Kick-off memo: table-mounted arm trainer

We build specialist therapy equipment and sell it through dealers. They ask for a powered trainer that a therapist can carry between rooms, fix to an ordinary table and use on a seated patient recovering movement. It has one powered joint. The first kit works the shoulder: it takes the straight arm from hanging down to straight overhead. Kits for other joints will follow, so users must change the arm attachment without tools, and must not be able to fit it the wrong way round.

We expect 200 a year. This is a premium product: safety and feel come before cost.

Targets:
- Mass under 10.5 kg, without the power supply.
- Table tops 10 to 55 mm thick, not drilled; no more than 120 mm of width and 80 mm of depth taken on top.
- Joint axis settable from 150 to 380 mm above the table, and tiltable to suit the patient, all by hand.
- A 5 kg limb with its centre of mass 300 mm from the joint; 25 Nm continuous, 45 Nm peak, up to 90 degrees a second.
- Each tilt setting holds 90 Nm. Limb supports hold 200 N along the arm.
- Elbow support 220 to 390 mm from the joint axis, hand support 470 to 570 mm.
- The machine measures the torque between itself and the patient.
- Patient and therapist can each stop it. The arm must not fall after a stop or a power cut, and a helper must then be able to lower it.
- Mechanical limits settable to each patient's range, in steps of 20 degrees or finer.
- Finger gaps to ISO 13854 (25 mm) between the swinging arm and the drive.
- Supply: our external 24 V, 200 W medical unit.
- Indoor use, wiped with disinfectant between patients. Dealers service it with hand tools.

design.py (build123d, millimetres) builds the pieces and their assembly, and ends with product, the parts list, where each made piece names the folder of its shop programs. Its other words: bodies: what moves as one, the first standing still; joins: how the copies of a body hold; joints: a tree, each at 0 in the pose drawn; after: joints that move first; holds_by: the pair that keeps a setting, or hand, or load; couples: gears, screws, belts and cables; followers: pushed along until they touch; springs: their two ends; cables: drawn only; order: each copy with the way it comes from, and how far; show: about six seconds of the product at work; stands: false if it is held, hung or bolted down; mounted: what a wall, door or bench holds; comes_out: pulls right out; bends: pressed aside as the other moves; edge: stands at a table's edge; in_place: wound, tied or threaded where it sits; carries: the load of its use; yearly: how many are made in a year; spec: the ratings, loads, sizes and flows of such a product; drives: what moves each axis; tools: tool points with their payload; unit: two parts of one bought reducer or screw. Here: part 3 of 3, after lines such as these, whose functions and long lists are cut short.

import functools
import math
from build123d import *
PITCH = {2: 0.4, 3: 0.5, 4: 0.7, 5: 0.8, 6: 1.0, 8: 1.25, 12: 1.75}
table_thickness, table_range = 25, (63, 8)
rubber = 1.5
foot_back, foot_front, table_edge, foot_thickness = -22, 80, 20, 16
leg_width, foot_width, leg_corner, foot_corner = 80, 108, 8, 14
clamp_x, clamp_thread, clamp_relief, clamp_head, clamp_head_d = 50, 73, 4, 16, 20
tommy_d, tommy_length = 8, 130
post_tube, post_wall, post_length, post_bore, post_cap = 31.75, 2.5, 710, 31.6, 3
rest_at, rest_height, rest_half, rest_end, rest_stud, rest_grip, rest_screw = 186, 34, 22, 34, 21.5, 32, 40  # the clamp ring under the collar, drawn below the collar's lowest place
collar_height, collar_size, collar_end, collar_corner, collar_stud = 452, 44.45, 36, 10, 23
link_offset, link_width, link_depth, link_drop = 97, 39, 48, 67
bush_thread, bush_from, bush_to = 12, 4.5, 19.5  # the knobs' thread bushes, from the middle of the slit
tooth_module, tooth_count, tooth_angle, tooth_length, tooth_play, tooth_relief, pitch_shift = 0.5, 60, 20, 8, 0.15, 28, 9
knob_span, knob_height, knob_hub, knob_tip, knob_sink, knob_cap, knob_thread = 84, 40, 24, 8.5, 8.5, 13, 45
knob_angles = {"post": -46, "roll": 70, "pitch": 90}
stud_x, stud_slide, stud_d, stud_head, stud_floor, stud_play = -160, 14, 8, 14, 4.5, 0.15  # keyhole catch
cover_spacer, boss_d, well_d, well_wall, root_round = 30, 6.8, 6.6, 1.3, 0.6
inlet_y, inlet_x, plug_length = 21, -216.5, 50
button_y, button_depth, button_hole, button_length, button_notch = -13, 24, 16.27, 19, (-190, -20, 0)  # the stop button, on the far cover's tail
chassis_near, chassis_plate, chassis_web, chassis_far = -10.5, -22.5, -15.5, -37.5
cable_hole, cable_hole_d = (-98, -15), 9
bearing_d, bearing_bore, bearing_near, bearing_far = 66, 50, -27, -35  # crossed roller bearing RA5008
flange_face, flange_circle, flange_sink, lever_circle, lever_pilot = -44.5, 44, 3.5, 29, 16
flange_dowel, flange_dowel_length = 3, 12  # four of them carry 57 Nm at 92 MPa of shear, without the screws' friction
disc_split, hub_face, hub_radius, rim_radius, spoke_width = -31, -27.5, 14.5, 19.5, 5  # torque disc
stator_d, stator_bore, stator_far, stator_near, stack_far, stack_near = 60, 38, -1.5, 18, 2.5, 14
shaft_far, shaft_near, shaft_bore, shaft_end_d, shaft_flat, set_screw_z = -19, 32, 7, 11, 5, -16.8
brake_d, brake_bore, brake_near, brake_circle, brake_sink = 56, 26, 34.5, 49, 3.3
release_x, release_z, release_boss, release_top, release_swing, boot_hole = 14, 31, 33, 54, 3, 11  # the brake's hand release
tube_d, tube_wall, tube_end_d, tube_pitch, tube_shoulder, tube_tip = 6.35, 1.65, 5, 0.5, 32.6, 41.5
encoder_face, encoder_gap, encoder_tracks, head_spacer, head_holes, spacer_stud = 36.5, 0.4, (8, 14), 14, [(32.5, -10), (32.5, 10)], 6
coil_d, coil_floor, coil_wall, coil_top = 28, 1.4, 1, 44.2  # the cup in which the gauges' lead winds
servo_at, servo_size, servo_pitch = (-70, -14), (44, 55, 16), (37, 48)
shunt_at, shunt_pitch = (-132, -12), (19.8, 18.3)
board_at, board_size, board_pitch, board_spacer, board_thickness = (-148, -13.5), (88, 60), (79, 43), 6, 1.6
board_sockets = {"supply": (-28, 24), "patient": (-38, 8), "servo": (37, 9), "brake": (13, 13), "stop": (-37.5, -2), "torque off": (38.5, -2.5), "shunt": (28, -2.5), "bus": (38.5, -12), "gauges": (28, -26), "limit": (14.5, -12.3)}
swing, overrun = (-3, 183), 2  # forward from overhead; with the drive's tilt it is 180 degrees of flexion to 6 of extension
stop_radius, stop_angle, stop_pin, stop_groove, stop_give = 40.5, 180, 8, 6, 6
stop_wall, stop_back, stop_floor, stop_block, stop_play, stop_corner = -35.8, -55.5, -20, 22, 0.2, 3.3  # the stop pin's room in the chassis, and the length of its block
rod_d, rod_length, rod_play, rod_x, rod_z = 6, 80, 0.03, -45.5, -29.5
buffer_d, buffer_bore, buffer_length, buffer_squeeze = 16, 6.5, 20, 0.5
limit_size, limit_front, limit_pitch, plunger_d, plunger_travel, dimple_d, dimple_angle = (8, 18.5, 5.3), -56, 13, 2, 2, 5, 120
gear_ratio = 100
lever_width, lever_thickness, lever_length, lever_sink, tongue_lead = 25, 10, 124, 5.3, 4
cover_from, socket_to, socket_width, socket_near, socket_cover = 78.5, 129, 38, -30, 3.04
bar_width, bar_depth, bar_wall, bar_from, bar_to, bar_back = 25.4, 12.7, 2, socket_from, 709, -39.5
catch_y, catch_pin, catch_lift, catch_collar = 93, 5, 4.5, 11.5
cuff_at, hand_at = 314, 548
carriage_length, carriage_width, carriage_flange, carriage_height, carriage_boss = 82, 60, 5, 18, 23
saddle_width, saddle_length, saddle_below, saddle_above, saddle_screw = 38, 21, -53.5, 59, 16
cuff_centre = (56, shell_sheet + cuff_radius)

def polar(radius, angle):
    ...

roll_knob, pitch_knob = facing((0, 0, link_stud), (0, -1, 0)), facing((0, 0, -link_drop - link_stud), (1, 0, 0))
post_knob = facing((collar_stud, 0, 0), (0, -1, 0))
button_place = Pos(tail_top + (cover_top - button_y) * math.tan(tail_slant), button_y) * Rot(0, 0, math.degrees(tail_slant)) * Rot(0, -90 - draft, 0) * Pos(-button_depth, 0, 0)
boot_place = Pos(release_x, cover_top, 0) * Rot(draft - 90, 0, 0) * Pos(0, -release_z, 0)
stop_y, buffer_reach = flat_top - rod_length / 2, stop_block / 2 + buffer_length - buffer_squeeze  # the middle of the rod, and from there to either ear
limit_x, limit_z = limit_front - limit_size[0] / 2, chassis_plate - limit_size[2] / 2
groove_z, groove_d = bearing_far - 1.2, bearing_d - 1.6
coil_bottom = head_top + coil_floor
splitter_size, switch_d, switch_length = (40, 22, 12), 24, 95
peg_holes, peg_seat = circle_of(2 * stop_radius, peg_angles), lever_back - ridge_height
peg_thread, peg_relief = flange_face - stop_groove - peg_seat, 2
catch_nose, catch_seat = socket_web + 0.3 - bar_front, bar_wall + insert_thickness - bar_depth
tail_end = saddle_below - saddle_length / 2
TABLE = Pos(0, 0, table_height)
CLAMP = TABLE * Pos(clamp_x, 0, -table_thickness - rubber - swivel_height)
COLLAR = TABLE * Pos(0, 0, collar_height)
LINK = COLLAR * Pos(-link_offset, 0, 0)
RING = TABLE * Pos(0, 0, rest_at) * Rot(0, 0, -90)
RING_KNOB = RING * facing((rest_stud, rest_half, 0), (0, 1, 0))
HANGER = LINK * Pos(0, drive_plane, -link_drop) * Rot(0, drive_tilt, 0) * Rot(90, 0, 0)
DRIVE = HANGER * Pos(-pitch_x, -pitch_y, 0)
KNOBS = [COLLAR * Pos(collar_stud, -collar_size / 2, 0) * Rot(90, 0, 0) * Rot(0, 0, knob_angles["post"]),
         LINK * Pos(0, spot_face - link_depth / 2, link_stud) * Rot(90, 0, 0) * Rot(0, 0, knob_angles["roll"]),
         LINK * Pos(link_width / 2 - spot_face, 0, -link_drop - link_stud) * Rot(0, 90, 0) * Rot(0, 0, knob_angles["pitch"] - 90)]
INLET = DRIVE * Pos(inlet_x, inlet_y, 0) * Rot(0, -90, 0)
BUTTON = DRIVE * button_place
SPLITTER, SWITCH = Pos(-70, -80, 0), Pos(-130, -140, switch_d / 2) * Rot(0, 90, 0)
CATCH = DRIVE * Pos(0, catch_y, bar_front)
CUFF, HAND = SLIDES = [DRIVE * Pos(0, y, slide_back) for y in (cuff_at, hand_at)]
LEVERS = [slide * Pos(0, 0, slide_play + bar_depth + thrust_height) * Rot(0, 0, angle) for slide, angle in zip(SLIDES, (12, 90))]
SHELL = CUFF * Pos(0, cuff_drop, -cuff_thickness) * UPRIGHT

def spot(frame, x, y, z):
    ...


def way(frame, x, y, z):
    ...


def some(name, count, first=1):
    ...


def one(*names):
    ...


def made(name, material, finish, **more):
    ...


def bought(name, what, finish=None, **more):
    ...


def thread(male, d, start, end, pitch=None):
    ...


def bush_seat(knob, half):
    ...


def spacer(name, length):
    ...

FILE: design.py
def put(names, direction=None, travel=30):
    names = [names if names[0] == "@" or names[-1].isdigit() else names + "-1"] if isinstance(names, str) else names
    return {"put": names, "from": direction, "travel": travel} if direction else {"put": names}


def group(name, *steps):
    return {"group": name, "steps": list(steps)}


def lead(d, *points, finish="black rubber"):
    """A cable inside the drive: points, each with its direction, and with its body if that isn't the drive."""
    return {"d": d, "finish": finish, "through": [[p[2] if len(p) > 2 else "drive", spot(DRIVE, *p[0]), way(DRIVE, *p[1])] for p in points]}


def plugged(socket, aside=0, height=6):
    """The end of a lead, coming down into one of the board's sockets."""
    x, y = board_sockets[socket]
    return (board_at[0] + x, board_at[1] + y + aside, board_top + height), (0, 0, -1)


def on_servo(x, y):
    """The start of a lead, rising from one of the servo drive's sockets."""
    return (servo_at[0] + x, servo_at[1] + y, servo_top), (0, 0, 1)


def through_chassis(x, y):
    return [((cable_hole[0] + x, cable_hole[1] + y, z), (0, 0, 1)) for z in (chassis_plate, 3)]


def on_splitter(end, y):
    """The end of an outside cable, at the splitter's single (1) or double (-1) end."""
    return ["stand", spot(SPLITTER, end * splitter_size[0] / 2, y, splitter_size[2] / 2), [-1, 0, 0]]


def from_button(y):
    """The start of a lead, at the back of the stop switch."""
    return tuple((button_place * Pos(0, y, -button_length)).position), way(button_place, 0, 0, -1)


def clock_spring(turns=3, inner=4.5, outer=12):
    """Points along the gauges' lead where it lies coiled in its cup, out to the cup's notch."""
    steps, z = 4 * turns, (coil_bottom + coil_top) / 2
    return [((*polar(inner + (outer - inner) * k / steps, 135 + 90 * k), z), (*polar(1, 225 + 90 * k), 0)) for k in range(steps + 1)]


ALU, STRONG_ALU, SHEET_ALU, STEEL, SCREW_STEEL, POM = "aluminium 6061-T6", "aluminium 7075-T6", "aluminium 5052-H32", "alloy steel 42CrMo4", "free-cutting steel 11SMnPb30", "acetal (POM)"
BLACK, SLATE, DARK, ORANGE, BRIGHT = "#24272d anodised", "#2c323c anodised", "blackened steel", "#f4602a plastic", "stainless steel"
GEAR, MOTOR = "flat strain wave reducer, size 20, 100:1, 28 Nm rated, 57 Nm peak", "frameless brushless motor 60 x 20, 24 V 120 W, 0.07 Nm/A, 0.42 Nm rated, 1.1 Nm peak"
ROLLER, BRAKE, ENCODER = "crossed roller bearing RA5008 50 x 66 x 8", "spring-applied brake with hand release, 24 V 6 W 0.5 Nm", "dual magnetic absolute encoder 17 bit, 5 V"
STOP, PLUNGER, PLUG = "latching emergency stop switch 16 mm, 24 V 3 A", "spring index plunger M8, pin 5", "M12 power plug with moulded strain relief, L-coded, 4 poles, 24 V 12 A"
KNOB, PATIENT = "wing screw M8 x 45, 84 across, with its centre cap", "hand-held stop switch on a 2 m lead, latching, two normally closed gold contacts in series with 8.2 kohm between them"
LIMIT = "sealed subminiature limit switch with leads, pin plunger, normally closed, 24 V 1 A"
UP, DOWN, FRONT, BACK = [0, 0, 1], [0, 0, -1], [0, -1, 0], [0, 1, 0]
NEAR, FAR, OUT, IN, NOSE, TAIL = FRONT, BACK, way(DRIVE, 0, 1, 0), way(DRIVE, 0, -1, 0), way(DRIVE, 1, 0, 0), way(DRIVE, -1, 0, 0)
board_top, servo_top = chassis_near + board_spacer + board_thickness, chassis_near + servo_size[2]
cuff_parts = ["Carriage-1", "Thrust pad-1", *some("Carriage screw", 4), "Saddle-1", *some("Saddle screw", 2), "Play screw-1", *some("Shell screw", 4), *one("Cuff plate", "Cuff shell", "Cuff pad", "Strap pad", "Strap")]
hand_parts = ["Carriage-2", "Thrust pad-2", *some("Carriage screw", 4, 5), *some("Saddle", 2, 2), *some("Saddle screw", 4, 3), *some("Play screw", 2, 2), *some("Hood screw", 3), *one("Hand plate", "Hand hood", "Hand lining")]
slide_gap = (hand_at + tail_end) - (cuff_at + carriage_length / 2)
freed = {"post knob": 180, "roll knob": 180, "pitch knob": 180, "cuff lever": 90, "hand lever": 90}
tried = {"height.slide": 70, "height.turn": 20, "roll": 15, "pitch.turn": 18, "cuff slide": -50, "hand slide": -80}

product = {
    "name": "Table-clamped joint trainer with shoulder attachment",
    "yearly": 200,
    "pieces": {
        **made("Foot", ALU, BLACK), **made("Foot pad", "rubber NBR", "black rubber"), **made("Clamp leg", ALU, BLACK), **made("Clamp jaw", ALU, BLACK),
        **made("Clamp screw", SCREW_STEEL, "zinc steel", threads=[thread(True, 12, 0, -clamp_thread)]), **made("Swivel pad", STRONG_ALU, BLACK), **made("Swivel rubber", "rubber NBR", "black rubber"),
        **made("Post", "structural steel S355", "#24272d zinc"), **made("Clamp ring", ALU, BLACK),
        **made("Post collar", ALU, BLACK, threads=[bush_seat(post_knob, collar_size / 2)]),
        **made("Drop link", ALU, BLACK, threads=[bush_seat(roll_knob, link_depth / 2), bush_seat(pitch_knob, link_width / 2)]),
        **made("Journal cap", ALU, BLACK), **made("Pitch journal", ALU, BLACK),
        **made("Hanger", ALU, BLACK), **made("Rail", STRONG_ALU, SLATE), **made("Hook stud", "stainless steel 420", BRIGHT, threads=[thread(True, 6, -2, -11)]),
        **made("Chassis", ALU, "aluminium"), **made("Mount beam", STRONG_ALU, BLACK), **made("Bearing ring", STRONG_ALU, "aluminium"), **made("Torque disc", STEEL, DARK),
        **made("Encoder tube", "stainless steel 304", BRIGHT, threads=[thread(True, tube_end_d, tube_tip, tube_shoulder + 2, tube_pitch)]), **made("Coil cup", "PA12", "white plastic"), **made("Brake hub", "stainless steel 420", BRIGHT),
        **made("Output flange", STEEL, DARK), **made("Motor housing", ALU, "aluminium"), **made("Motor shaft", "stainless steel 420", BRIGHT), **made("Brake seat", ALU, "aluminium"),
        **made("Control board", "FR4", "green"), **made("Inlet bracket", SHEET_ALU, "aluminium"),
        **made("Near cover", "PC-ABS V0", "#0b0c0e plastic"), **made("Far cover", "PC-ABS V0", "#0b0c0e plastic"), **made("Axis cap", "ABS", ORANGE),
        **made("Output lever", STRONG_ALU, SLATE, threads=[thread(False, 8, (*hole, peg_seat), (*hole, peg_seat + peg_thread)) for hole in peg_holes]),
        **made("Stop pin", STEEL, DARK), **made("Stop peg", STEEL, "zinc steel", threads=[thread(True, 8, -peg_relief, -peg_thread)]),
        **made("Socket", ALU, SLATE), **made("Socket cover", SHEET_ALU, SLATE), **made("Bar", ALU, SLATE), **made("Bar insert", ALU, "aluminium"),
        **made("Bar cap", "PA12", "#2c323c plastic"), **made("Carriage", ALU, SLATE), **made("Thrust pad", "brass C260", "brass"), **made("Saddle", POM, "#1d1f24 plastic"),
        **made("Cuff plate", ALU, "#1d1f2a anodised"), **made("Cuff shell", SHEET_ALU, "#121317 paint"), **made("Cuff pad", "foam", "#14151d foam"), **made("Strap pad", "foam", "#1a1c21 foam"), **made("Strap", "fabric", "#1b1d22 fabric"),
        **made("Hand plate", POM, "#333a45 plastic"), **made("Hand hood", ALU, "#22242b paint"), **made("Hand lining", "foam", "#f4602a foam"),
        # Screws in metal are set with medium threadlocker; the thread bushes, the encoder nut, and the journal, swivel, wave and hub screws, which turn with their work, with high-strength
        **{name: {"bought": size, "finish": DARK} for size, names in {
            "ISO4762 M6x100": ["Leg bolt"], "ISO4762 M6x55": ["Cross bolt"], "ISO4762 M6x25": ["Hanger screw"], "ISO4762 M5x25": ["Beam screw"],
            "ISO4762 M5x12": ["Lever screw"], "ISO4762 M3x20": ["Cover screw"], "ISO4762 M3x16": ["Flange screw"], "ISO4762 M3x12": ["Spline screw", "Motor screw", "Brake screw", "Limit screw"], "ISO4762 M3x10": ["Seat screw"],
            "ISO4762 M3x8": ["Servo screw", "Inlet screw"], "ISO4762 M3x6": ["Cup screw", "Shunt screw"], "ISO4762 M2x6": ["Encoder screw"], "ISO4026 M3x3": ["Wave screw", "Hub screw"], "ISO7380 M3x6": ["Board screw"],
            "ISO7380 M3x8": ["Head screw", "Socket screw"],
            "ISO7380 M4x8": ["Swivel screw"], "ISO10642 M3x8": ["Ring screw", "Cap screw"], "ISO10642 M3x16": ["Saddle screw"], "ISO10642 M4x12": ["Shell screw"], "ISO10642 M4x14": ["Hood screw"], "ISO10642 M5x14": ["Bar screw"]}.items() for name in names},
        **bought("Journal screw", "ISO10642 M5x16", BRIGHT), **bought("Rear shoe screw", "ISO4762 M6x25", BRIGHT), **bought("Front shoe screw", "ISO4762 M6x20", BRIGHT), **bought("Carriage screw", "ISO7380 M4x14", BRIGHT),
        **bought("Knob bearing", "needle thrust bearing AXK 0821 with two washers, 8 x 21 x 4", "steel", material="bearing steel 100Cr6"),
        **bought("Swivel bearing", "needle thrust bearing AXK 0619 with washers LS 0619 and AS 0619, 6 x 19 x 5.75", "steel", material="bearing steel 100Cr6"),
        **bought("Thread bush", "slotted steel thread bush, M8 inside, M12 outside, 15 long", "zinc steel", material="steel C45", threads=[thread(True, bush_thread, -bush_from, -bush_to), thread(False, 8, -bush_from, -bush_to)]),
        **bought("Tommy bar", f"ground steel pin {tommy_d} h8 x {tommy_length}", "steel", material="steel C45"), **bought("Hanger dowel", "ISO2338 5x20"), **bought("Beam dowel", "ISO2338 4x20"), **bought("Lever dowel", "ISO2338 4x16"),
        **bought("Flange dowel", f"ISO2338 {flange_dowel}x{flange_dowel_length}"), **bought("Stop rod", f"hardened dowel pin ISO 8734, {rod_d} m6 x {rod_length}", "steel", material="bearing steel 100Cr6"),
        **bought("Stop buffer", f"polyurethane rubber spring, 95 Shore A, {buffer_d} x {buffer_bore} x {buffer_length}", "#b5482a rubber", material="rubber", grams=4),
        **bought("Limit switch", LIMIT, "black plastic", material="PBT-GF30"), **bought("Limit plunger", LIMIT, "white plastic", material=POM),
        **bought("Cover insert", "INSERT M3x5"), **bought("Cap insert", "INSERT M3x5"), **bought("O-ring", f"ORING {groove_d:g}x1"), **bought("Motor bearing inner", "BEARING 6801"), **bought("Motor bearing outer", "BEARING 6801"),
        **bought("Post cap", "ribbed tube plug 32", "black plastic", material="HDPE"),
        **bought("Wing screw", KNOB, "#c9ccd4 paint", material="steel C45", grams=115, threads=[thread(True, 8, 0, -knob_thread)]),  # aluminium wings, die-cast on the steel stud
        **bought("Knob cap", KNOB, "black plastic", material="PA6"),
        **bought("Ring knob", f"star grip screw M6 x {rest_screw}, {rest_grip} across", "black plastic", material="steel C45", grams=25, threads=[thread(True, 6, 0, -rest_screw)]),  # plastic grip, moulded on the steel stud
        **bought("Play screw", "knurled nylon screw M3 x 8", "black plastic", material="PA6", threads=[thread(True, 3, 0, -8)]),
        **bought("Preload washer", "wave washer for a 6801 bearing, 17 x 20.7, 1.2 high when free", "steel", material="spring steel"),
        **bought("Tube bush", "oil-filled plain bush 6 x 8 x 4", "bronze", material="sintered bronze"),
        **bought("Lock lever", "flat indexable clamping lever M8 x 22", BRIGHT, material="stainless steel 304", threads=[thread(True, 8, 0, -22)]),
        **bought("Cuff lever", "flat clamping lever M6 x 10", BRIGHT, material="stainless steel 304", threads=[thread(True, 6, 9.5, 0)]),
        **bought("Hand lever", "flat clamping lever M6 x 10, black", DARK, material="steel C45", threads=[thread(True, 6, 9.5, 0)]),
        **bought("Catch body", PLUNGER, DARK, material="steel C45", threads=[thread(True, 8, catch_seat, 0.5 - bar_depth)]), **bought("Catch pin", PLUNGER, DARK, material="steel C45"),
        **bought("Circular spline", GEAR, "steel", material=STEEL, grams=68), **bought("Flexspline", GEAR, "steel", material=STEEL, grams=22),
        **bought("Wave generator", GEAR, "steel", material=STEEL, grams=55, threads=[thread(False, 3, (8.25, 0, set_screw_z), (shaft_flat + 0.02, 0, set_screw_z))]),
        **bought("Output bearing outer", ROLLER, "steel", material="bearing steel 100Cr6", grams=42), **bought("Output bearing inner", ROLLER, "steel", material="bearing steel 100Cr6", grams=38),
        **bought("Output seal", "shaft seal 55 x 62 x 4", "black rubber", material="rubber NBR", grams=4), **bought("Motor seal", "shaft seal 12 x 19 x 3", "black rubber", material="rubber NBR", grams=1),
        **bought("Stator", MOTOR, "copper", material="electrical steel M270-35A", grams=185), **bought("Rotor", MOTOR, "nickel", material="steel C45", grams=60),
        **bought("Brake", BRAKE, DARK, material="steel C45", grams=125), **bought("Brake disc", BRAKE, "grey plastic", material="bakelite", grams=12),
        **bought("Release yoke", BRAKE, DARK, material="steel C45", threads=[thread(False, 4, (release_x, release_boss, release_z), (release_x, release_boss - 5.2, release_z))]),
        **bought("Release rod", "screw-in hand release rod M4", DARK, material="steel C45", threads=[thread(True, 4, 0, -4.5)]), **bought("Release boot", "diaphragm grommet for an 11 mm hole", "black rubber", material="rubber NBR"),
        **bought("Encoder nut", "thin nut M5 x 0.5, DIN 439", BRIGHT, material="stainless steel 304", threads=[thread(False, tube_end_d, 2.7, 0, tube_pitch)]),
        **bought("Motor encoder ring", ENCODER, "dark grey plastic", material=ALU, grams=6), **bought("Output encoder ring", ENCODER, "dark grey plastic", material=ALU, grams=2), **bought("Read head", ENCODER, "green plastic", material="FR4", grams=3),
        **bought("Strain gauge", "foil shear strain gauge, two grids of 350 ohm at +45 and -45 degrees", "#c98a2c plastic", material="PET"),
        **bought("Servo drive", "brushless servo drive 24 V, 7 A rated, 10 A peak, CAN, with safe torque off", "#3a4f7a paint", material=ALU, grams=55),
        **bought("Shunt resistor", "aluminium-housed resistor 12 ohm 25 W", "#c9a23a paint", material=ALU, grams=15),
        **spacer("Head spacer", head_spacer), **spacer("Board spacer", board_spacer), **spacer("Cover spacer", cover_spacer),
        **bought("Supply socket", "M12 power panel socket, L-coded, 4 poles, 24 V 12 A", "nickel", material="brass C360", grams=12, threads=[thread(True, 12, 0, -9, 1), thread(True, 12, 2, 20, 1)]),
        **bought("Supply socket nut", "panel nut M12 x 1", "nickel", material="brass C360", threads=[thread(False, 12, 3, 0, 1)]),
        **bought("Plug nut", PLUG, "#23262c plastic", material="PA6-GF30", threads=[thread(False, 12, 12, 20, 1)]), **bought("Plug", PLUG, "#23262c plastic", material="PA6"),
        **bought("Stop switch", STOP, "yellow plastic", material="PA6", grams=12, threads=[thread(True, 16, 0, -10, 1)]), **bought("Stop mushroom", STOP, "red plastic", material="PA6", grams=5),
        **bought("Stop switch nut", "panel nut M16 x 1", "black plastic", material="PA6", threads=[thread(False, 16, 3, 0, 1)]),
        **bought("Patient switch", PATIENT, "yellow plastic", material="ABS"), **bought("Patient button", PATIENT, "red plastic", material="ABS"),
        **bought("Cable splitter", "moulded Y splitter, 4 cores to 2 and 2", "black plastic", material="PVC"),
    },
    "bodies": {
        "stand": one("Foot", "Foot pad", "Clamp leg", "Clamp jaw", "Post", "Post cap", "Cable splitter", "Patient switch", "Patient button") + some("Leg bolt", 4) + some("Cross bolt", 2),
        "clamp screw": one("Clamp screw", "Tommy bar", "Swivel bearing", "Swivel screw"),
        "swivel pad": one("Swivel pad", "Swivel rubber"),
        "clamp ring": one("Clamp ring"), "ring knob": one("Ring knob"),
        "collar": one("Post collar", "Thread bush", "Knob bearing", "Journal cap", "Journal screw"),
        "link": ["Drop link-1", *some("Thread bush", 2, 2), *some("Knob bearing", 2, 2)],
        **{f"{name} knob": [f"Wing screw-{k}", f"Knob cap-{k}"] for k, name in enumerate(knob_angles, 1)},
        # The drive comes off its rail when the lock lever is unscrewed, and the play screws and stop pegs are set by hand; none has a joint
        "drive": ["Journal cap-2", "Journal screw-2",
                  *one("Pitch journal", "Hanger", "Hanger dowel", "Rail", "Lock lever", "Hook stud", "Chassis", "Stop rod", "Limit switch", "Mount beam", "Output bearing outer", "Bearing ring", "O-ring", "Output seal", "Circular spline", "Motor housing",
                       "Stator", "Motor seal", "Preload washer", "Brake seat", "Brake", "Read head", "Coil cup", "Servo drive", "Shunt resistor", "Control board", "Inlet bracket", "Supply socket", "Supply socket nut",
                       "Plug nut", "Plug", "Near cover", "Far cover", "Axis cap", "Release boot", "Stop switch", "Stop mushroom", "Stop switch nut"),
                  *[copy for name, count in {"Hanger screw": 4, "Rear shoe screw": 2, "Front shoe screw": 4, "Beam dowel": 2, "Beam screw": 4, "Ring screw": 6, "Spline screw": 12, "Motor screw": 6,
                                             "Motor bearing outer": 2, "Seat screw": 4, "Brake screw": 3, "Head spacer": 2, "Head screw": 2, "Servo screw": 4, "Shunt screw": 2, "Board spacer": 4, "Board screw": 4,
                                             "Stop buffer": 2, "Limit screw": 2, "Inlet screw": 2, "Cover insert": 6, "Cover spacer": 6, "Cover screw": 6}.items() for copy in some(name, count)]],

        "rotor": one("Motor shaft", "Rotor", "Wave generator", "Wave screw", "Brake hub", "Hub screw", "Brake disc", "Motor encoder ring", "Tube bush") + some("Motor bearing inner", 2) + some("Encoder screw", 2),
        "brake release": one("Release yoke", "Release rod"),
        "lever": one("Output lever", "Lever dowel", "Output flange", "Output bearing inner", "Torque disc", "Flexspline", "Encoder tube", "Output encoder ring", "Encoder nut")
                 + some("Stop peg", 2) + some("Strain gauge", 4) + some("Flange dowel", 4) + some("Flange screw", 8) + some("Cup screw", 12) + some("Lever screw", 4),
        "stop pin": one("Stop pin"), "limit plunger": one("Limit plunger"),
        "bar": one("Bar", "Socket", "Socket cover", "Bar insert", "Bar cap", "Cap insert", "Cap screw", "Catch body") + some("Socket screw", 4) + some("Bar screw", 2),
        "catch": one("Catch pin"),
        "cuff": cuff_parts, "cuff lever": one("Cuff lever"), "hand support": hand_parts, "hand lever": one("Hand lever"),
    },
    "joins": [
        ["Foot pad-1", "Foot-1", "glue"], ["Post cap-1", "Post-1", "press"], ["Tommy bar-1", "Clamp screw-1", "press"], ["Swivel rubber-1", "Swivel pad-1", "glue"],
        *[[f"Knob cap-{k}", f"Wing screw-{k}", "press"] for k in (1, 2, 3)],
        ["Hanger dowel-1", "Pitch journal-1", "press"], *[[pin, "Output flange-1", "press"] for pin in one("Lever dowel") + some("Flange dowel", 4)], *[[pin, "Chassis-1", "press"] for pin in some("Beam dowel", 2) + one("Stop rod")],
        ["Output seal-1", "Bearing ring-1", "press"], ["Motor seal-1", "Motor housing-1", "press"], *[[ring, "Motor shaft-1", "press"] for ring in some("Motor bearing inner", 2) + one("Tube bush")],
        ["Stator-1", "Motor housing-1", "glue"], ["Rotor-1", "Motor shaft-1", "glue"], ["Encoder tube-1", "Torque disc-1", "press"], ["Release boot-1", "Near cover-1", "snap"],
        *[[gauge, "Torque disc-1", "glue"] for gauge in some("Strain gauge", 4)], ["Axis cap-1", "Near cover-1", "glue"], ["Bar-1", "Socket-1", "glue"],
        *[[insert, "Near cover-1", "press"] for insert in some("Cover insert", 6)], ["Cap insert-1", "Bar cap-1", "press"],  # knurled, and melted in
        ["Cuff pad-1", "Cuff shell-1", "glue"], ["Hand lining-1", "Hand hood-1", "glue"],  # on self-adhesive hook-and-loop, and so come off for washing
        ["Strap pad-1", "Strap-1", "sew"], ["Strap-1", "Cuff shell-1", "tie"],  # one end is a sewn loop round the shell, the other closes by hook-and-loop
    ],
    "joints": [
        {"name": "table clamp", "type": "screw", "on": "stand", "moves": "clamp screw", "at": spot(CLAMP, 0, 0, 0), "axis": UP, "pitch": PITCH[12], "range": [(table_thickness - t) / PITCH[12] * 360 for t in table_range]},
        {"name": "pad swivel", "type": "hinge", "on": "clamp screw", "moves": "swivel pad", "at": spot(CLAMP, 0, 0, 0), "axis": UP},
        # Knobs and clamping levers screw right out; their ranges are the turns that free the clamps
        *[{"name": f"{name} knob", "type": "screw", "on": on, "moves": f"{name} knob", "at": spot(frame, 0, 0, 0), "axis": way(frame, 0, 0, 1), "pitch": PITCH[8], "range": [0, 360]}
          for name, on, frame in zip(knob_angles, ("collar", "link", "link"), KNOBS)],
        # Roll and pitch have no stops of their own: they end where the drive meets the stand, or the cable is taut; so does height, unless the clamp ring ends it first
        {"name": "height", "type": "turn-slide", "on": "stand", "moves": "collar", "at": spot(COLLAR, 0, 0, 0), "axis": UP, "range": {"slide": [-203, 206]}, "comes_out": True, "after": {"post knob": 180}, "holds_by": one("Post collar", "Post")},
        {"name": "ring knob", "type": "screw", "on": "clamp ring", "moves": "ring knob", "at": spot(RING_KNOB, 0, 0, 0), "axis": way(RING_KNOB, 0, 0, 1), "pitch": PITCH[6], "range": [0, 360]},
        {"name": "ring height", "type": "turn-slide", "on": "stand", "moves": "clamp ring", "at": spot(RING, 0, 0, 0), "axis": UP, "range": {"slide": [rubber + foot_thickness + rest_height / 2 - rest_at, 226]}, "after": {"ring knob": 180}, "holds_by": one("Clamp ring", "Post")},
        {"name": "roll", "type": "hinge", "on": "collar", "moves": "link", "at": spot(LINK, 0, 0, 0), "axis": [1, 0, 0], "range": [-7, 134], "after": {"roll knob": 180}, "holds_by": one("Drop link", "Post collar")},
        {"name": "pitch", "type": "turn-slide", "on": "link", "moves": "drive", "at": spot(HANGER, 0, 0, 0), "axis": BACK, "range": {"slide": [-pitch_shift, 0]}, "after": {"pitch knob": 180, "pitch.slide": -pitch_shift},
         "holds_by": one("Drop link", "Pitch journal")},
        {"name": "shoulder", "type": "hinge", "on": "drive", "moves": "lever", "at": spot(DRIVE, 0, 0, bearing_far), "axis": BACK, "range": list(swing)},
        {"name": "stop give", "type": "slide", "on": "drive", "moves": "stop pin", "at": spot(DRIVE, rod_x, stop_y, rod_z), "axis": OUT, "range": [-stop_give, stop_give], "after": {"shoulder": 90},
         "holds_by": one("Stop buffer", "Stop pin")},
        {"name": "limit", "type": "slide", "on": "drive", "moves": "limit plunger", "at": spot(DRIVE, limit_front, stop_y, limit_z), "axis": TAIL, "range": [0, plunger_travel]},
        {"name": "rotor", "type": "hinge", "on": "drive", "moves": "rotor", "at": spot(DRIVE, 0, 0, 0), "axis": BACK},
        {"name": "brake release", "type": "hinge", "on": "drive", "moves": "brake release", "at": spot(DRIVE, 0, 0, release_z), "axis": NOSE, "range": [0, release_swing], "holds_by": one("Release yoke", "Brake")},
        {"name": "attachment", "type": "slide", "on": "lever", "moves": "bar", "at": spot(DRIVE, 0, catch_y, flange_face), "axis": OUT, "range": [0, lever_length - cover_from], "comes_out": True, "after": {"catch": catch_lift}, "holds_by": one("Catch pin", "Output lever")},
        {"name": "catch", "type": "slide", "on": "bar", "moves": "catch", "at": spot(CATCH, 0, 0, 0), "axis": NEAR, "range": [0, catch_lift], "holds_by": one("Catch pin", "Catch body")},
        *[{"name": f"{name} lever", "type": "screw", "on": on, "moves": f"{name} lever", "at": spot(frame, 0, 0, 0), "axis": NEAR, "pitch": PITCH[6], "range": [0, 180]} for name, on, frame in zip(("cuff", "hand"), ("cuff", "hand support"), LEVERS)],
        {"name": "cuff slide", "type": "slide", "on": "bar", "moves": "cuff", "at": spot(CUFF, 0, 0, 0), "axis": OUT, "range": [socket_to - cuff_at - tail_end, slide_gap], "after": {"cuff lever": 90}, "holds_by": ["Thrust pad-1", "Bar-1"]},
        {"name": "hand slide", "type": "slide", "on": "bar", "moves": "hand support", "at": spot(HAND, 0, 0, 0), "axis": OUT, "range": [-slide_gap, bar_to - hand_at - saddle_above - saddle_length / 2], "after": {"hand lever": 90}, "holds_by": ["Thrust pad-2", "Bar-1"]},
    ],
    "bends": [one("Release boot", "Release rod")],
    "springs": [{"copy": buffer, "from": ["drive", spot(DRIVE, rod_x, stop_y + side * buffer_reach, rod_z)], "to": ["stop pin", spot(DRIVE, rod_x, stop_y + side * stop_block / 2, rod_z)]}
                for buffer, side in zip(some("Stop buffer", 2), (1, -1))],
    "followers": [{"joint": "limit", "between": one("Limit plunger", "Stop pin"), "toward": -1}],
    "couples": [{"follows": "rotor", "drive": "shoulder", "ratio": -gear_ratio, "between": one("Wave generator", "Flexspline"), "unit": True}],
    # 6 A x 0.07 Nm/A x 100 x 0.68 is 28 Nm rated, and 9.5 A gives 45 Nm peak; the servo drive can give no more than 10 A, 48 Nm, which the reducer bears; 1500 rpm is 90 degrees a second
    "drives": [{"joint": "shoulder", "by": one("Stator", "Rotor"), "rated": 25, "peak": 45, "speed": 90, "brake": True}],
    "tools": [{"on": "Cuff shell-1", "at": spot(SHELL, *cuff_centre, 0), "payload_kg": 5}],
    # Rails: 24 V 8 A from an external 200 W medical supply (cable 2), by the splitter, the main cable (1) and the supply socket (4) to the control board's 10 A fuse.
    #   24 V switched, 6.5 A peak: from the board's 16 A stop relay to the servo drive (8) and the chopper; a switched resistor from the stop rail charges it before the relay closes. 5 V 1 A and 3.3 V 0.5 A: converters on the board.
    #   24 V stop rail, 0.3 A: a 1 A fuse, the stop button (6, 7) and a pass transistor feed the relay's coil, the precharge, the servo drive's torque-off input (9) and the brake; the controller can break each of the four as well.
    #   3.3 V stop loop, 0.2 mA: the patient's switch (3, the main cable's second pair, and 5). The pass transistor conducts only while the loop reads the switch's own resistor, so a press, a break or a short
    #   between any two cores drops the stop rail, as the stop button does. The brake's hand release then lets a helper lower the limb.
    # Limit switch of the stop pin: an input of the controller, 3.3 V (17).
    # Servo drive's CAN bus: board (10). Stator: servo drive, three phases of 9.5 A peak (11). Read head of both encoders: servo drive, 5 V (12).
    # Brake: the board's low-side switch, 0.25 A (13). Shunt: the board's chopper, 2 A (15, 16).
    # Torque gauges: the board's bridge converter, 0.6 mV/V at 45 Nm; the grids of one hand make two opposite arms of a 700 ohm bridge, and those of the other hand the other two.
    #   Their lead (14) is a flat flex 2.5 wide: it turns with the encoder tube, winds in the coil cup, and its bare end, which passes tube, bush and ring, is clamped in the board's socket.
    "cables": [
        {"d": 6, "finish": "black rubber", "through": [["drive", spot(INLET, 0, 0, plug_length), TAIL], ["drive", spot(INLET, 0, -20, plug_length + 19), DOWN], ["stand", spot(TABLE, -137, 70, 192), [0.62, -0.15, -0.77]], ["stand", spot(TABLE, -32, 38, 103), [0.8, -0.25, -0.52]],
                                                       ["stand", spot(TABLE, 21, 9, 72), [0.35, -0.7, -0.6]], ["stand", spot(TABLE, 13, -44, 27), [-0.33, -0.6, -0.72]], ["stand", spot(TABLE, -6, -62, -30), [-0.25, -0.1, -0.96]],
                                                       ["stand", spot(TABLE, -16, -70, -90), [-0.1, -0.1, -1]], on_splitter(1, 0)]},
        {"d": 6, "finish": "black rubber", "through": [on_splitter(-1, 5), ["stand", spot(SPLITTER, -130, 40, 3), [-1, 0.3, 0]]]},
        {"d": 4, "finish": "black rubber", "through": [on_splitter(-1, -5), ["stand", spot(SPLITTER, -115, -30, 2), FRONT], ["stand", spot(SWITCH, 0, 0, 0), way(SWITCH, 0, 0, 1)]]},
        lead(3, ((inlet_x + 9, inlet_y + 1, 0), (1, 0, 0)), ((-197, 20, 10.5), (0, -0.25, 1)), ((-186.5, 15, 21), (1, -0.45, 0)), plugged("supply", height=9), finish="red rubber"),
        lead(2, ((inlet_x + 9, inlet_y - 3, 0), (1, 0, 0)), ((-199, 12.5, 4.5), (0.45, -0.75, 0.5)), ((-191, 1, 11), (0.55, -0.8, 0)), plugged("patient")),
        *[lead(1.4, from_button(y), ((-195.5, y - 10, -17), (0, -0.1, 1)), ((-196, y - 13, 6), (0, -0.1, 1)), ((-190.7, y - 15, 12), (1, -0.15, 0)), plugged("stop", y / 2), finish="yellow rubber") for y in (-1.6, 1.6)],
        lead(3, on_servo(-15.5, 12.5), ((-98, -3, 19), (-1, -0.1, 0)), plugged("servo", height=9), finish="red rubber"),
        lead(1.6, on_servo(-16, -3.5), ((-98, -21, 14), (-1, 0, 0)), plugged("torque off"), finish="yellow rubber"),
        lead(2, on_servo(-16, -13.5), ((-98, -26.5, 17), (-1, 0.1, 0)), plugged("bus"), finish="blue rubber"),
        lead(3, on_servo(15.5, 14), ((-44.5, 0, stack_near + 1.5), (1, 0, 0)), ((1.5 - stator_d / 2, 0, stack_near + 1.5), (1, 0, 0))),
        lead(2, on_servo(15.5, -12), ((-46, -27, 22), (0.7, -0.15, 0.7)), ((-18, -31, 35.5), (1, 0, 0.2)), ((8, -27, 36.5), (1, 0.4, 0)), ((20.5, -13, 36.2), (0, 1, 0)), finish="grey rubber"),
        lead(2, ((*polar(brake_d / 2, 200), 31), (*polar(1, 200), 0)), ((-62, 0, 26), (-1, 0.3, -0.1)), ((-118, 2.5, 21), (-1, -0.1, -0.15)), plugged("brake")),
        lead(0.3, ((16, 0, hub_face - 0.45), (-1, 0, -0.3), "lever"), ((4, 0, hub_face - 4), (-1, 0, 0), "lever"), ((0, 0, hub_face), (0, 0, 1), "lever"), ((0, 0, tube_tip), (0, 0, 1), "lever"), *clock_spring(),
             ((-15, 0, 41.5), (-1, -0.3, -0.1)), ((-26, -5, 39), (-1, -0.3, -0.25)), ((-64, -17, 27), (-1, -0.35, -0.15)), ((-103, -35, 22), (-1, -0.4, -0.25)), plugged("gauges", height=2), finish="white rubber"),
        *[lead(1.6, ((shunt_at[0] + 1, shunt_at[1] + 22 * k, chassis_web - 7), (0.5, 0, -1)), ((-113, cable_hole[1] + 12 * k, -34), (0.8, -0.6 * k, 0)), *through_chassis(-1.6, 1.6 * k), ((-108, 2 * k - 15.5, 17), (-1, 0, 0)),
               plugged("shunt", 1.25 * k, 7), finish="red rubber") for k in (1, -1)],
        lead(1.6, ((limit_front - limit_size[0], stop_y, limit_z), (-1, 0, 0)), ((-86, -12, -32), (-1, -0.3, 0)), *through_chassis(1.8, 0), ((-103, -19.5, 22), (-1, -0.4, 0.2)), ((-124, -25, 20), (-1, -0.15, -0.3)), plugged("limit", height=4.5), finish="green rubber"),
    ],
    "order": [
        group("clamp", put("Clamp jaw"), put("Clamp screw", DOWN, 110), put("Tommy bar", FRONT, 80), put("Swivel bearing", UP), put("Swivel pad", UP), put("Swivel screw", UP), put("Swivel rubber", UP)),
        group("foot", put("Foot"), put("Foot pad", DOWN)),
        # The leg is drawn shut on the post, and the foot finds its place on the post, before the leg bolts go in
        put("@clamp"), put("Clamp leg", UP, 80), put("Post", UP, 110), put(some("Cross bolt", 2), BACK, 80), put("@foot", UP, post_length), put(some("Leg bolt", 4), DOWN, 110), put("Post cap", UP),
        *[group(f"knob {k}", put([f"Wing screw-{k}", f"Knob cap-{k}"]), put(f"Knob bearing-{k}", way(frame, 0, 0, -1), 50)) for k, frame in enumerate(KNOBS, 1)],
        group("link", put("Drop link"), put("Thread bush-2", BACK), put("Thread bush-3", [-1, 0, 0]), put("@knob 2", FRONT, 47), put("@knob 3", [1, 0, 0], 47)),
        group("collar", put("Post collar"), put("Thread bush", BACK), put("@knob 1", FRONT, 47)),
        group("post ring", put("Clamp ring"), put("Ring knob", [1, 0, 0], 45)), put("@post ring", UP, 480),
        put("@collar", UP, 220), put("@link", [-1, 0, 0], 50), put("Journal cap-1", [-1, 0, 0]), put("Journal screw-1", [-1, 0, 0]),
        group("journal", put("Pitch journal"), put("Hanger dowel", FAR)),
        group("hanger", put("Hanger"), put("Rail", IN), put(some("Rear shoe screw", 2), OUT, 27), put(some("Front shoe screw", 4), OUT, 25), put("@journal", NEAR), put(some("Hanger screw", 4), FAR, 40)),
        put("@hanger", FAR, 60), put("Journal cap-2", NEAR), put("Journal screw-2", NEAR),
        group("flange", put("Output flange"), put(some("Flange dowel", 4), NEAR), put("Lever dowel", FAR)),
        group("output", put("Torque disc"), put("Encoder tube", NEAR), put(some("Strain gauge", 4), FAR), put(one("Output bearing inner", "Output bearing outer"), FAR), put("@flange", FAR), put(some("Flange screw", 8), FAR),
              put("Flexspline", NEAR, 70), put(some("Cup screw", 12), NEAR)),
        group("bearing ring", put("Bearing ring"), put("Output seal", FAR), {"put": ["O-ring-1"], "in_place": "opened"}),  # stretched over the pilot
        group("rotor", put("Motor shaft"), put("Tube bush", NEAR), put("Rotor", FAR, 40), put(one("Motor bearing inner", "Motor bearing outer"), FAR), put(["Motor bearing inner-2", "Motor bearing outer-2"], NEAR)),
        group("motor", put("Motor housing"), put("Stator", NEAR), put("Motor seal", FAR), put("@rotor", NEAR, 45), put("Preload washer", NEAR), put("Brake seat", NEAR), put(some("Seat screw", 4), NEAR),
              put("Brake hub", NEAR), put("Hub screw", NOSE), put(one("Brake", "Brake disc", "Release yoke"), NEAR), put(some("Brake screw", 3), NEAR), put("Motor encoder ring", NEAR), put(some("Encoder screw", 2), NEAR),
              put("Wave generator", FAR), put("Wave screw", NOSE)),
        group("inlet", put("Inlet bracket"), put("Supply socket", TAIL), put("Supply socket nut", NOSE)),
        group("near cover", put("Near cover"), put(some("Cover insert", 6), FAR), put(some("Cover spacer", 6), FAR), put("Axis cap", NEAR), put("Release boot", way(DRIVE * boot_place, 0, 0, 1))),
        group("far cover", put("Far cover"), put(one("Stop switch", "Stop mushroom"), way(BUTTON, 0, 0, 1)), put("Stop switch nut", way(BUTTON, 0, 0, -1))),
        group("drive", put("Chassis"), put("Stop pin", FAR), put(some("Stop buffer", 2), FAR), put("Stop rod", OUT, rod_length + 5), put(one("Limit switch", "Limit plunger"), TAIL, 10), put(some("Limit screw", 2), FAR),
              put(some("Beam dowel", 2), NEAR), put("@output", FAR, 85), put("@bearing ring", FAR), put(some("Ring screw", 6), FAR),
              put("Circular spline", NEAR, 60), put(some("Spline screw", 12), NEAR), put("@motor", NEAR, 65), put(some("Motor screw", 6), NEAR, 50), put("Output encoder ring", NEAR), put("Encoder nut", NEAR),
              put(some("Head spacer", 2), NEAR), put("Read head", NEAR), put("Coil cup", NEAR), put(some("Head screw", 2), NEAR), put("Mount beam", NEAR), put(some("Beam screw", 4), NEAR, 40), put("Hook stud", OUT), put("Shunt resistor", FAR), put(some("Shunt screw", 2), FAR),
              put("Servo drive", NEAR), put(some("Servo screw", 4), NEAR), put(some("Board spacer", 4), NEAR), put("Control board", NEAR), put(some("Board screw", 4), NEAR), put("@inlet", TAIL, 40), put(some("Inlet screw", 2), FAR),
              put("@far cover", FAR, 60),  # the stop button's lead comes up through the chassis's notch, and is plugged in while the board lies open
              put("@near cover", NEAR, 60), put(some("Cover screw", 6), FAR, 45), put("Release rod", OUT), put("Output lever", FAR), put(some("Lever screw", 4), FAR), put(some("Stop peg", 2), FAR)),
        {"put": ["@drive"], "path": [[stud_slide * v for v in NOSE], [40 * v for v in IN]]},
        put("Lock lever", OUT), put(one("Plug", "Plug nut"), TAIL), put("Cable splitter", UP), put(one("Patient switch", "Patient button"), UP),
        group("cuff", put("Cuff plate"), put("Saddle-1", NEAR), put(some("Saddle screw", 2), FAR), put("Play screw-1", TAIL), put("Cuff shell", FAR), put(some("Shell screw", 4), FAR, 20), put("Cuff pad", OUT, 110),
              {"put": ["Strap-1"], "in_place": "threaded"}, put("Strap pad", OUT, 110)),
        group("hand support", put("Hand plate"), put(some("Saddle", 2, 2), NEAR), put(some("Saddle screw", 4, 3), FAR), put(some("Play screw", 2, 2), TAIL), put("Hand hood", FAR), put(some("Hood screw", 3), FAR, 20), put("Hand lining", TAIL, 140)),
        *[group(f"carriage {k}", put(f"Carriage-{k}"), put(f"Thrust pad-{k}", FAR), put(lever, NEAR)) for k, lever in enumerate(("Cuff lever", "Hand lever"), 1)],
        group("bar cap", put("Bar cap"), put("Cap insert", FAR)),
        group("attachment", put("Bar"), put("Bar insert", IN, 60), put("Socket", FAR), put(some("Bar screw", 2), FAR), put("Socket cover", FAR), put(some("Socket screw", 4), FAR),
              put("@cuff", OUT, 480), put("@carriage 1", NEAR), put(some("Carriage screw", 4), NEAR), put("@hand support", OUT, 240), put("@carriage 2", NEAR), put(some("Carriage screw", 4, 5), NEAR), put("@bar cap", OUT), put("Cap screw", FAR)),
        put("@attachment", OUT, 60), put(one("Catch body", "Catch pin"), NEAR),
    ],
    "show": [{"move": freed, "seconds": 0.3}, {"move": {"pitch.slide": -pitch_shift}, "seconds": 0.15}, {"move": tried, "seconds": 0.7}, {"move": dict.fromkeys(tried, 0), "seconds": 0.7},
             {"move": {"pitch.slide": 0}, "seconds": 0.15}, {"move": dict.fromkeys(freed, 0), "seconds": 0.3}, {"move": {"shoulder": 180}, "seconds": 2.2}, {"move": {"shoulder": 0}, "seconds": 2.2}],
    "carries": [{"on": ["Cuff shell-1"], "newtons": 50}],
    "stands": False,
    "edge": [0, 1, foot_width / 2],  # z = 0 lies under the clamp screw, and the table's top at the foot pad; the bar swings down beside the table
    "mounted": ["Foot pad-1"],
    "spec": {"grams": 8200,
             "volts": 24, "watts": 200,
             "loads": [{"joint": "shoulder", "newton_metres": 45}, {"joint": "pitch.turn", "newton_metres": 90}, {"joint": "roll", "newton_metres": 90}, {"joint": "cuff slide", "newtons": 200}, {"joint": "hand slide", "newtons": 200}]},
}
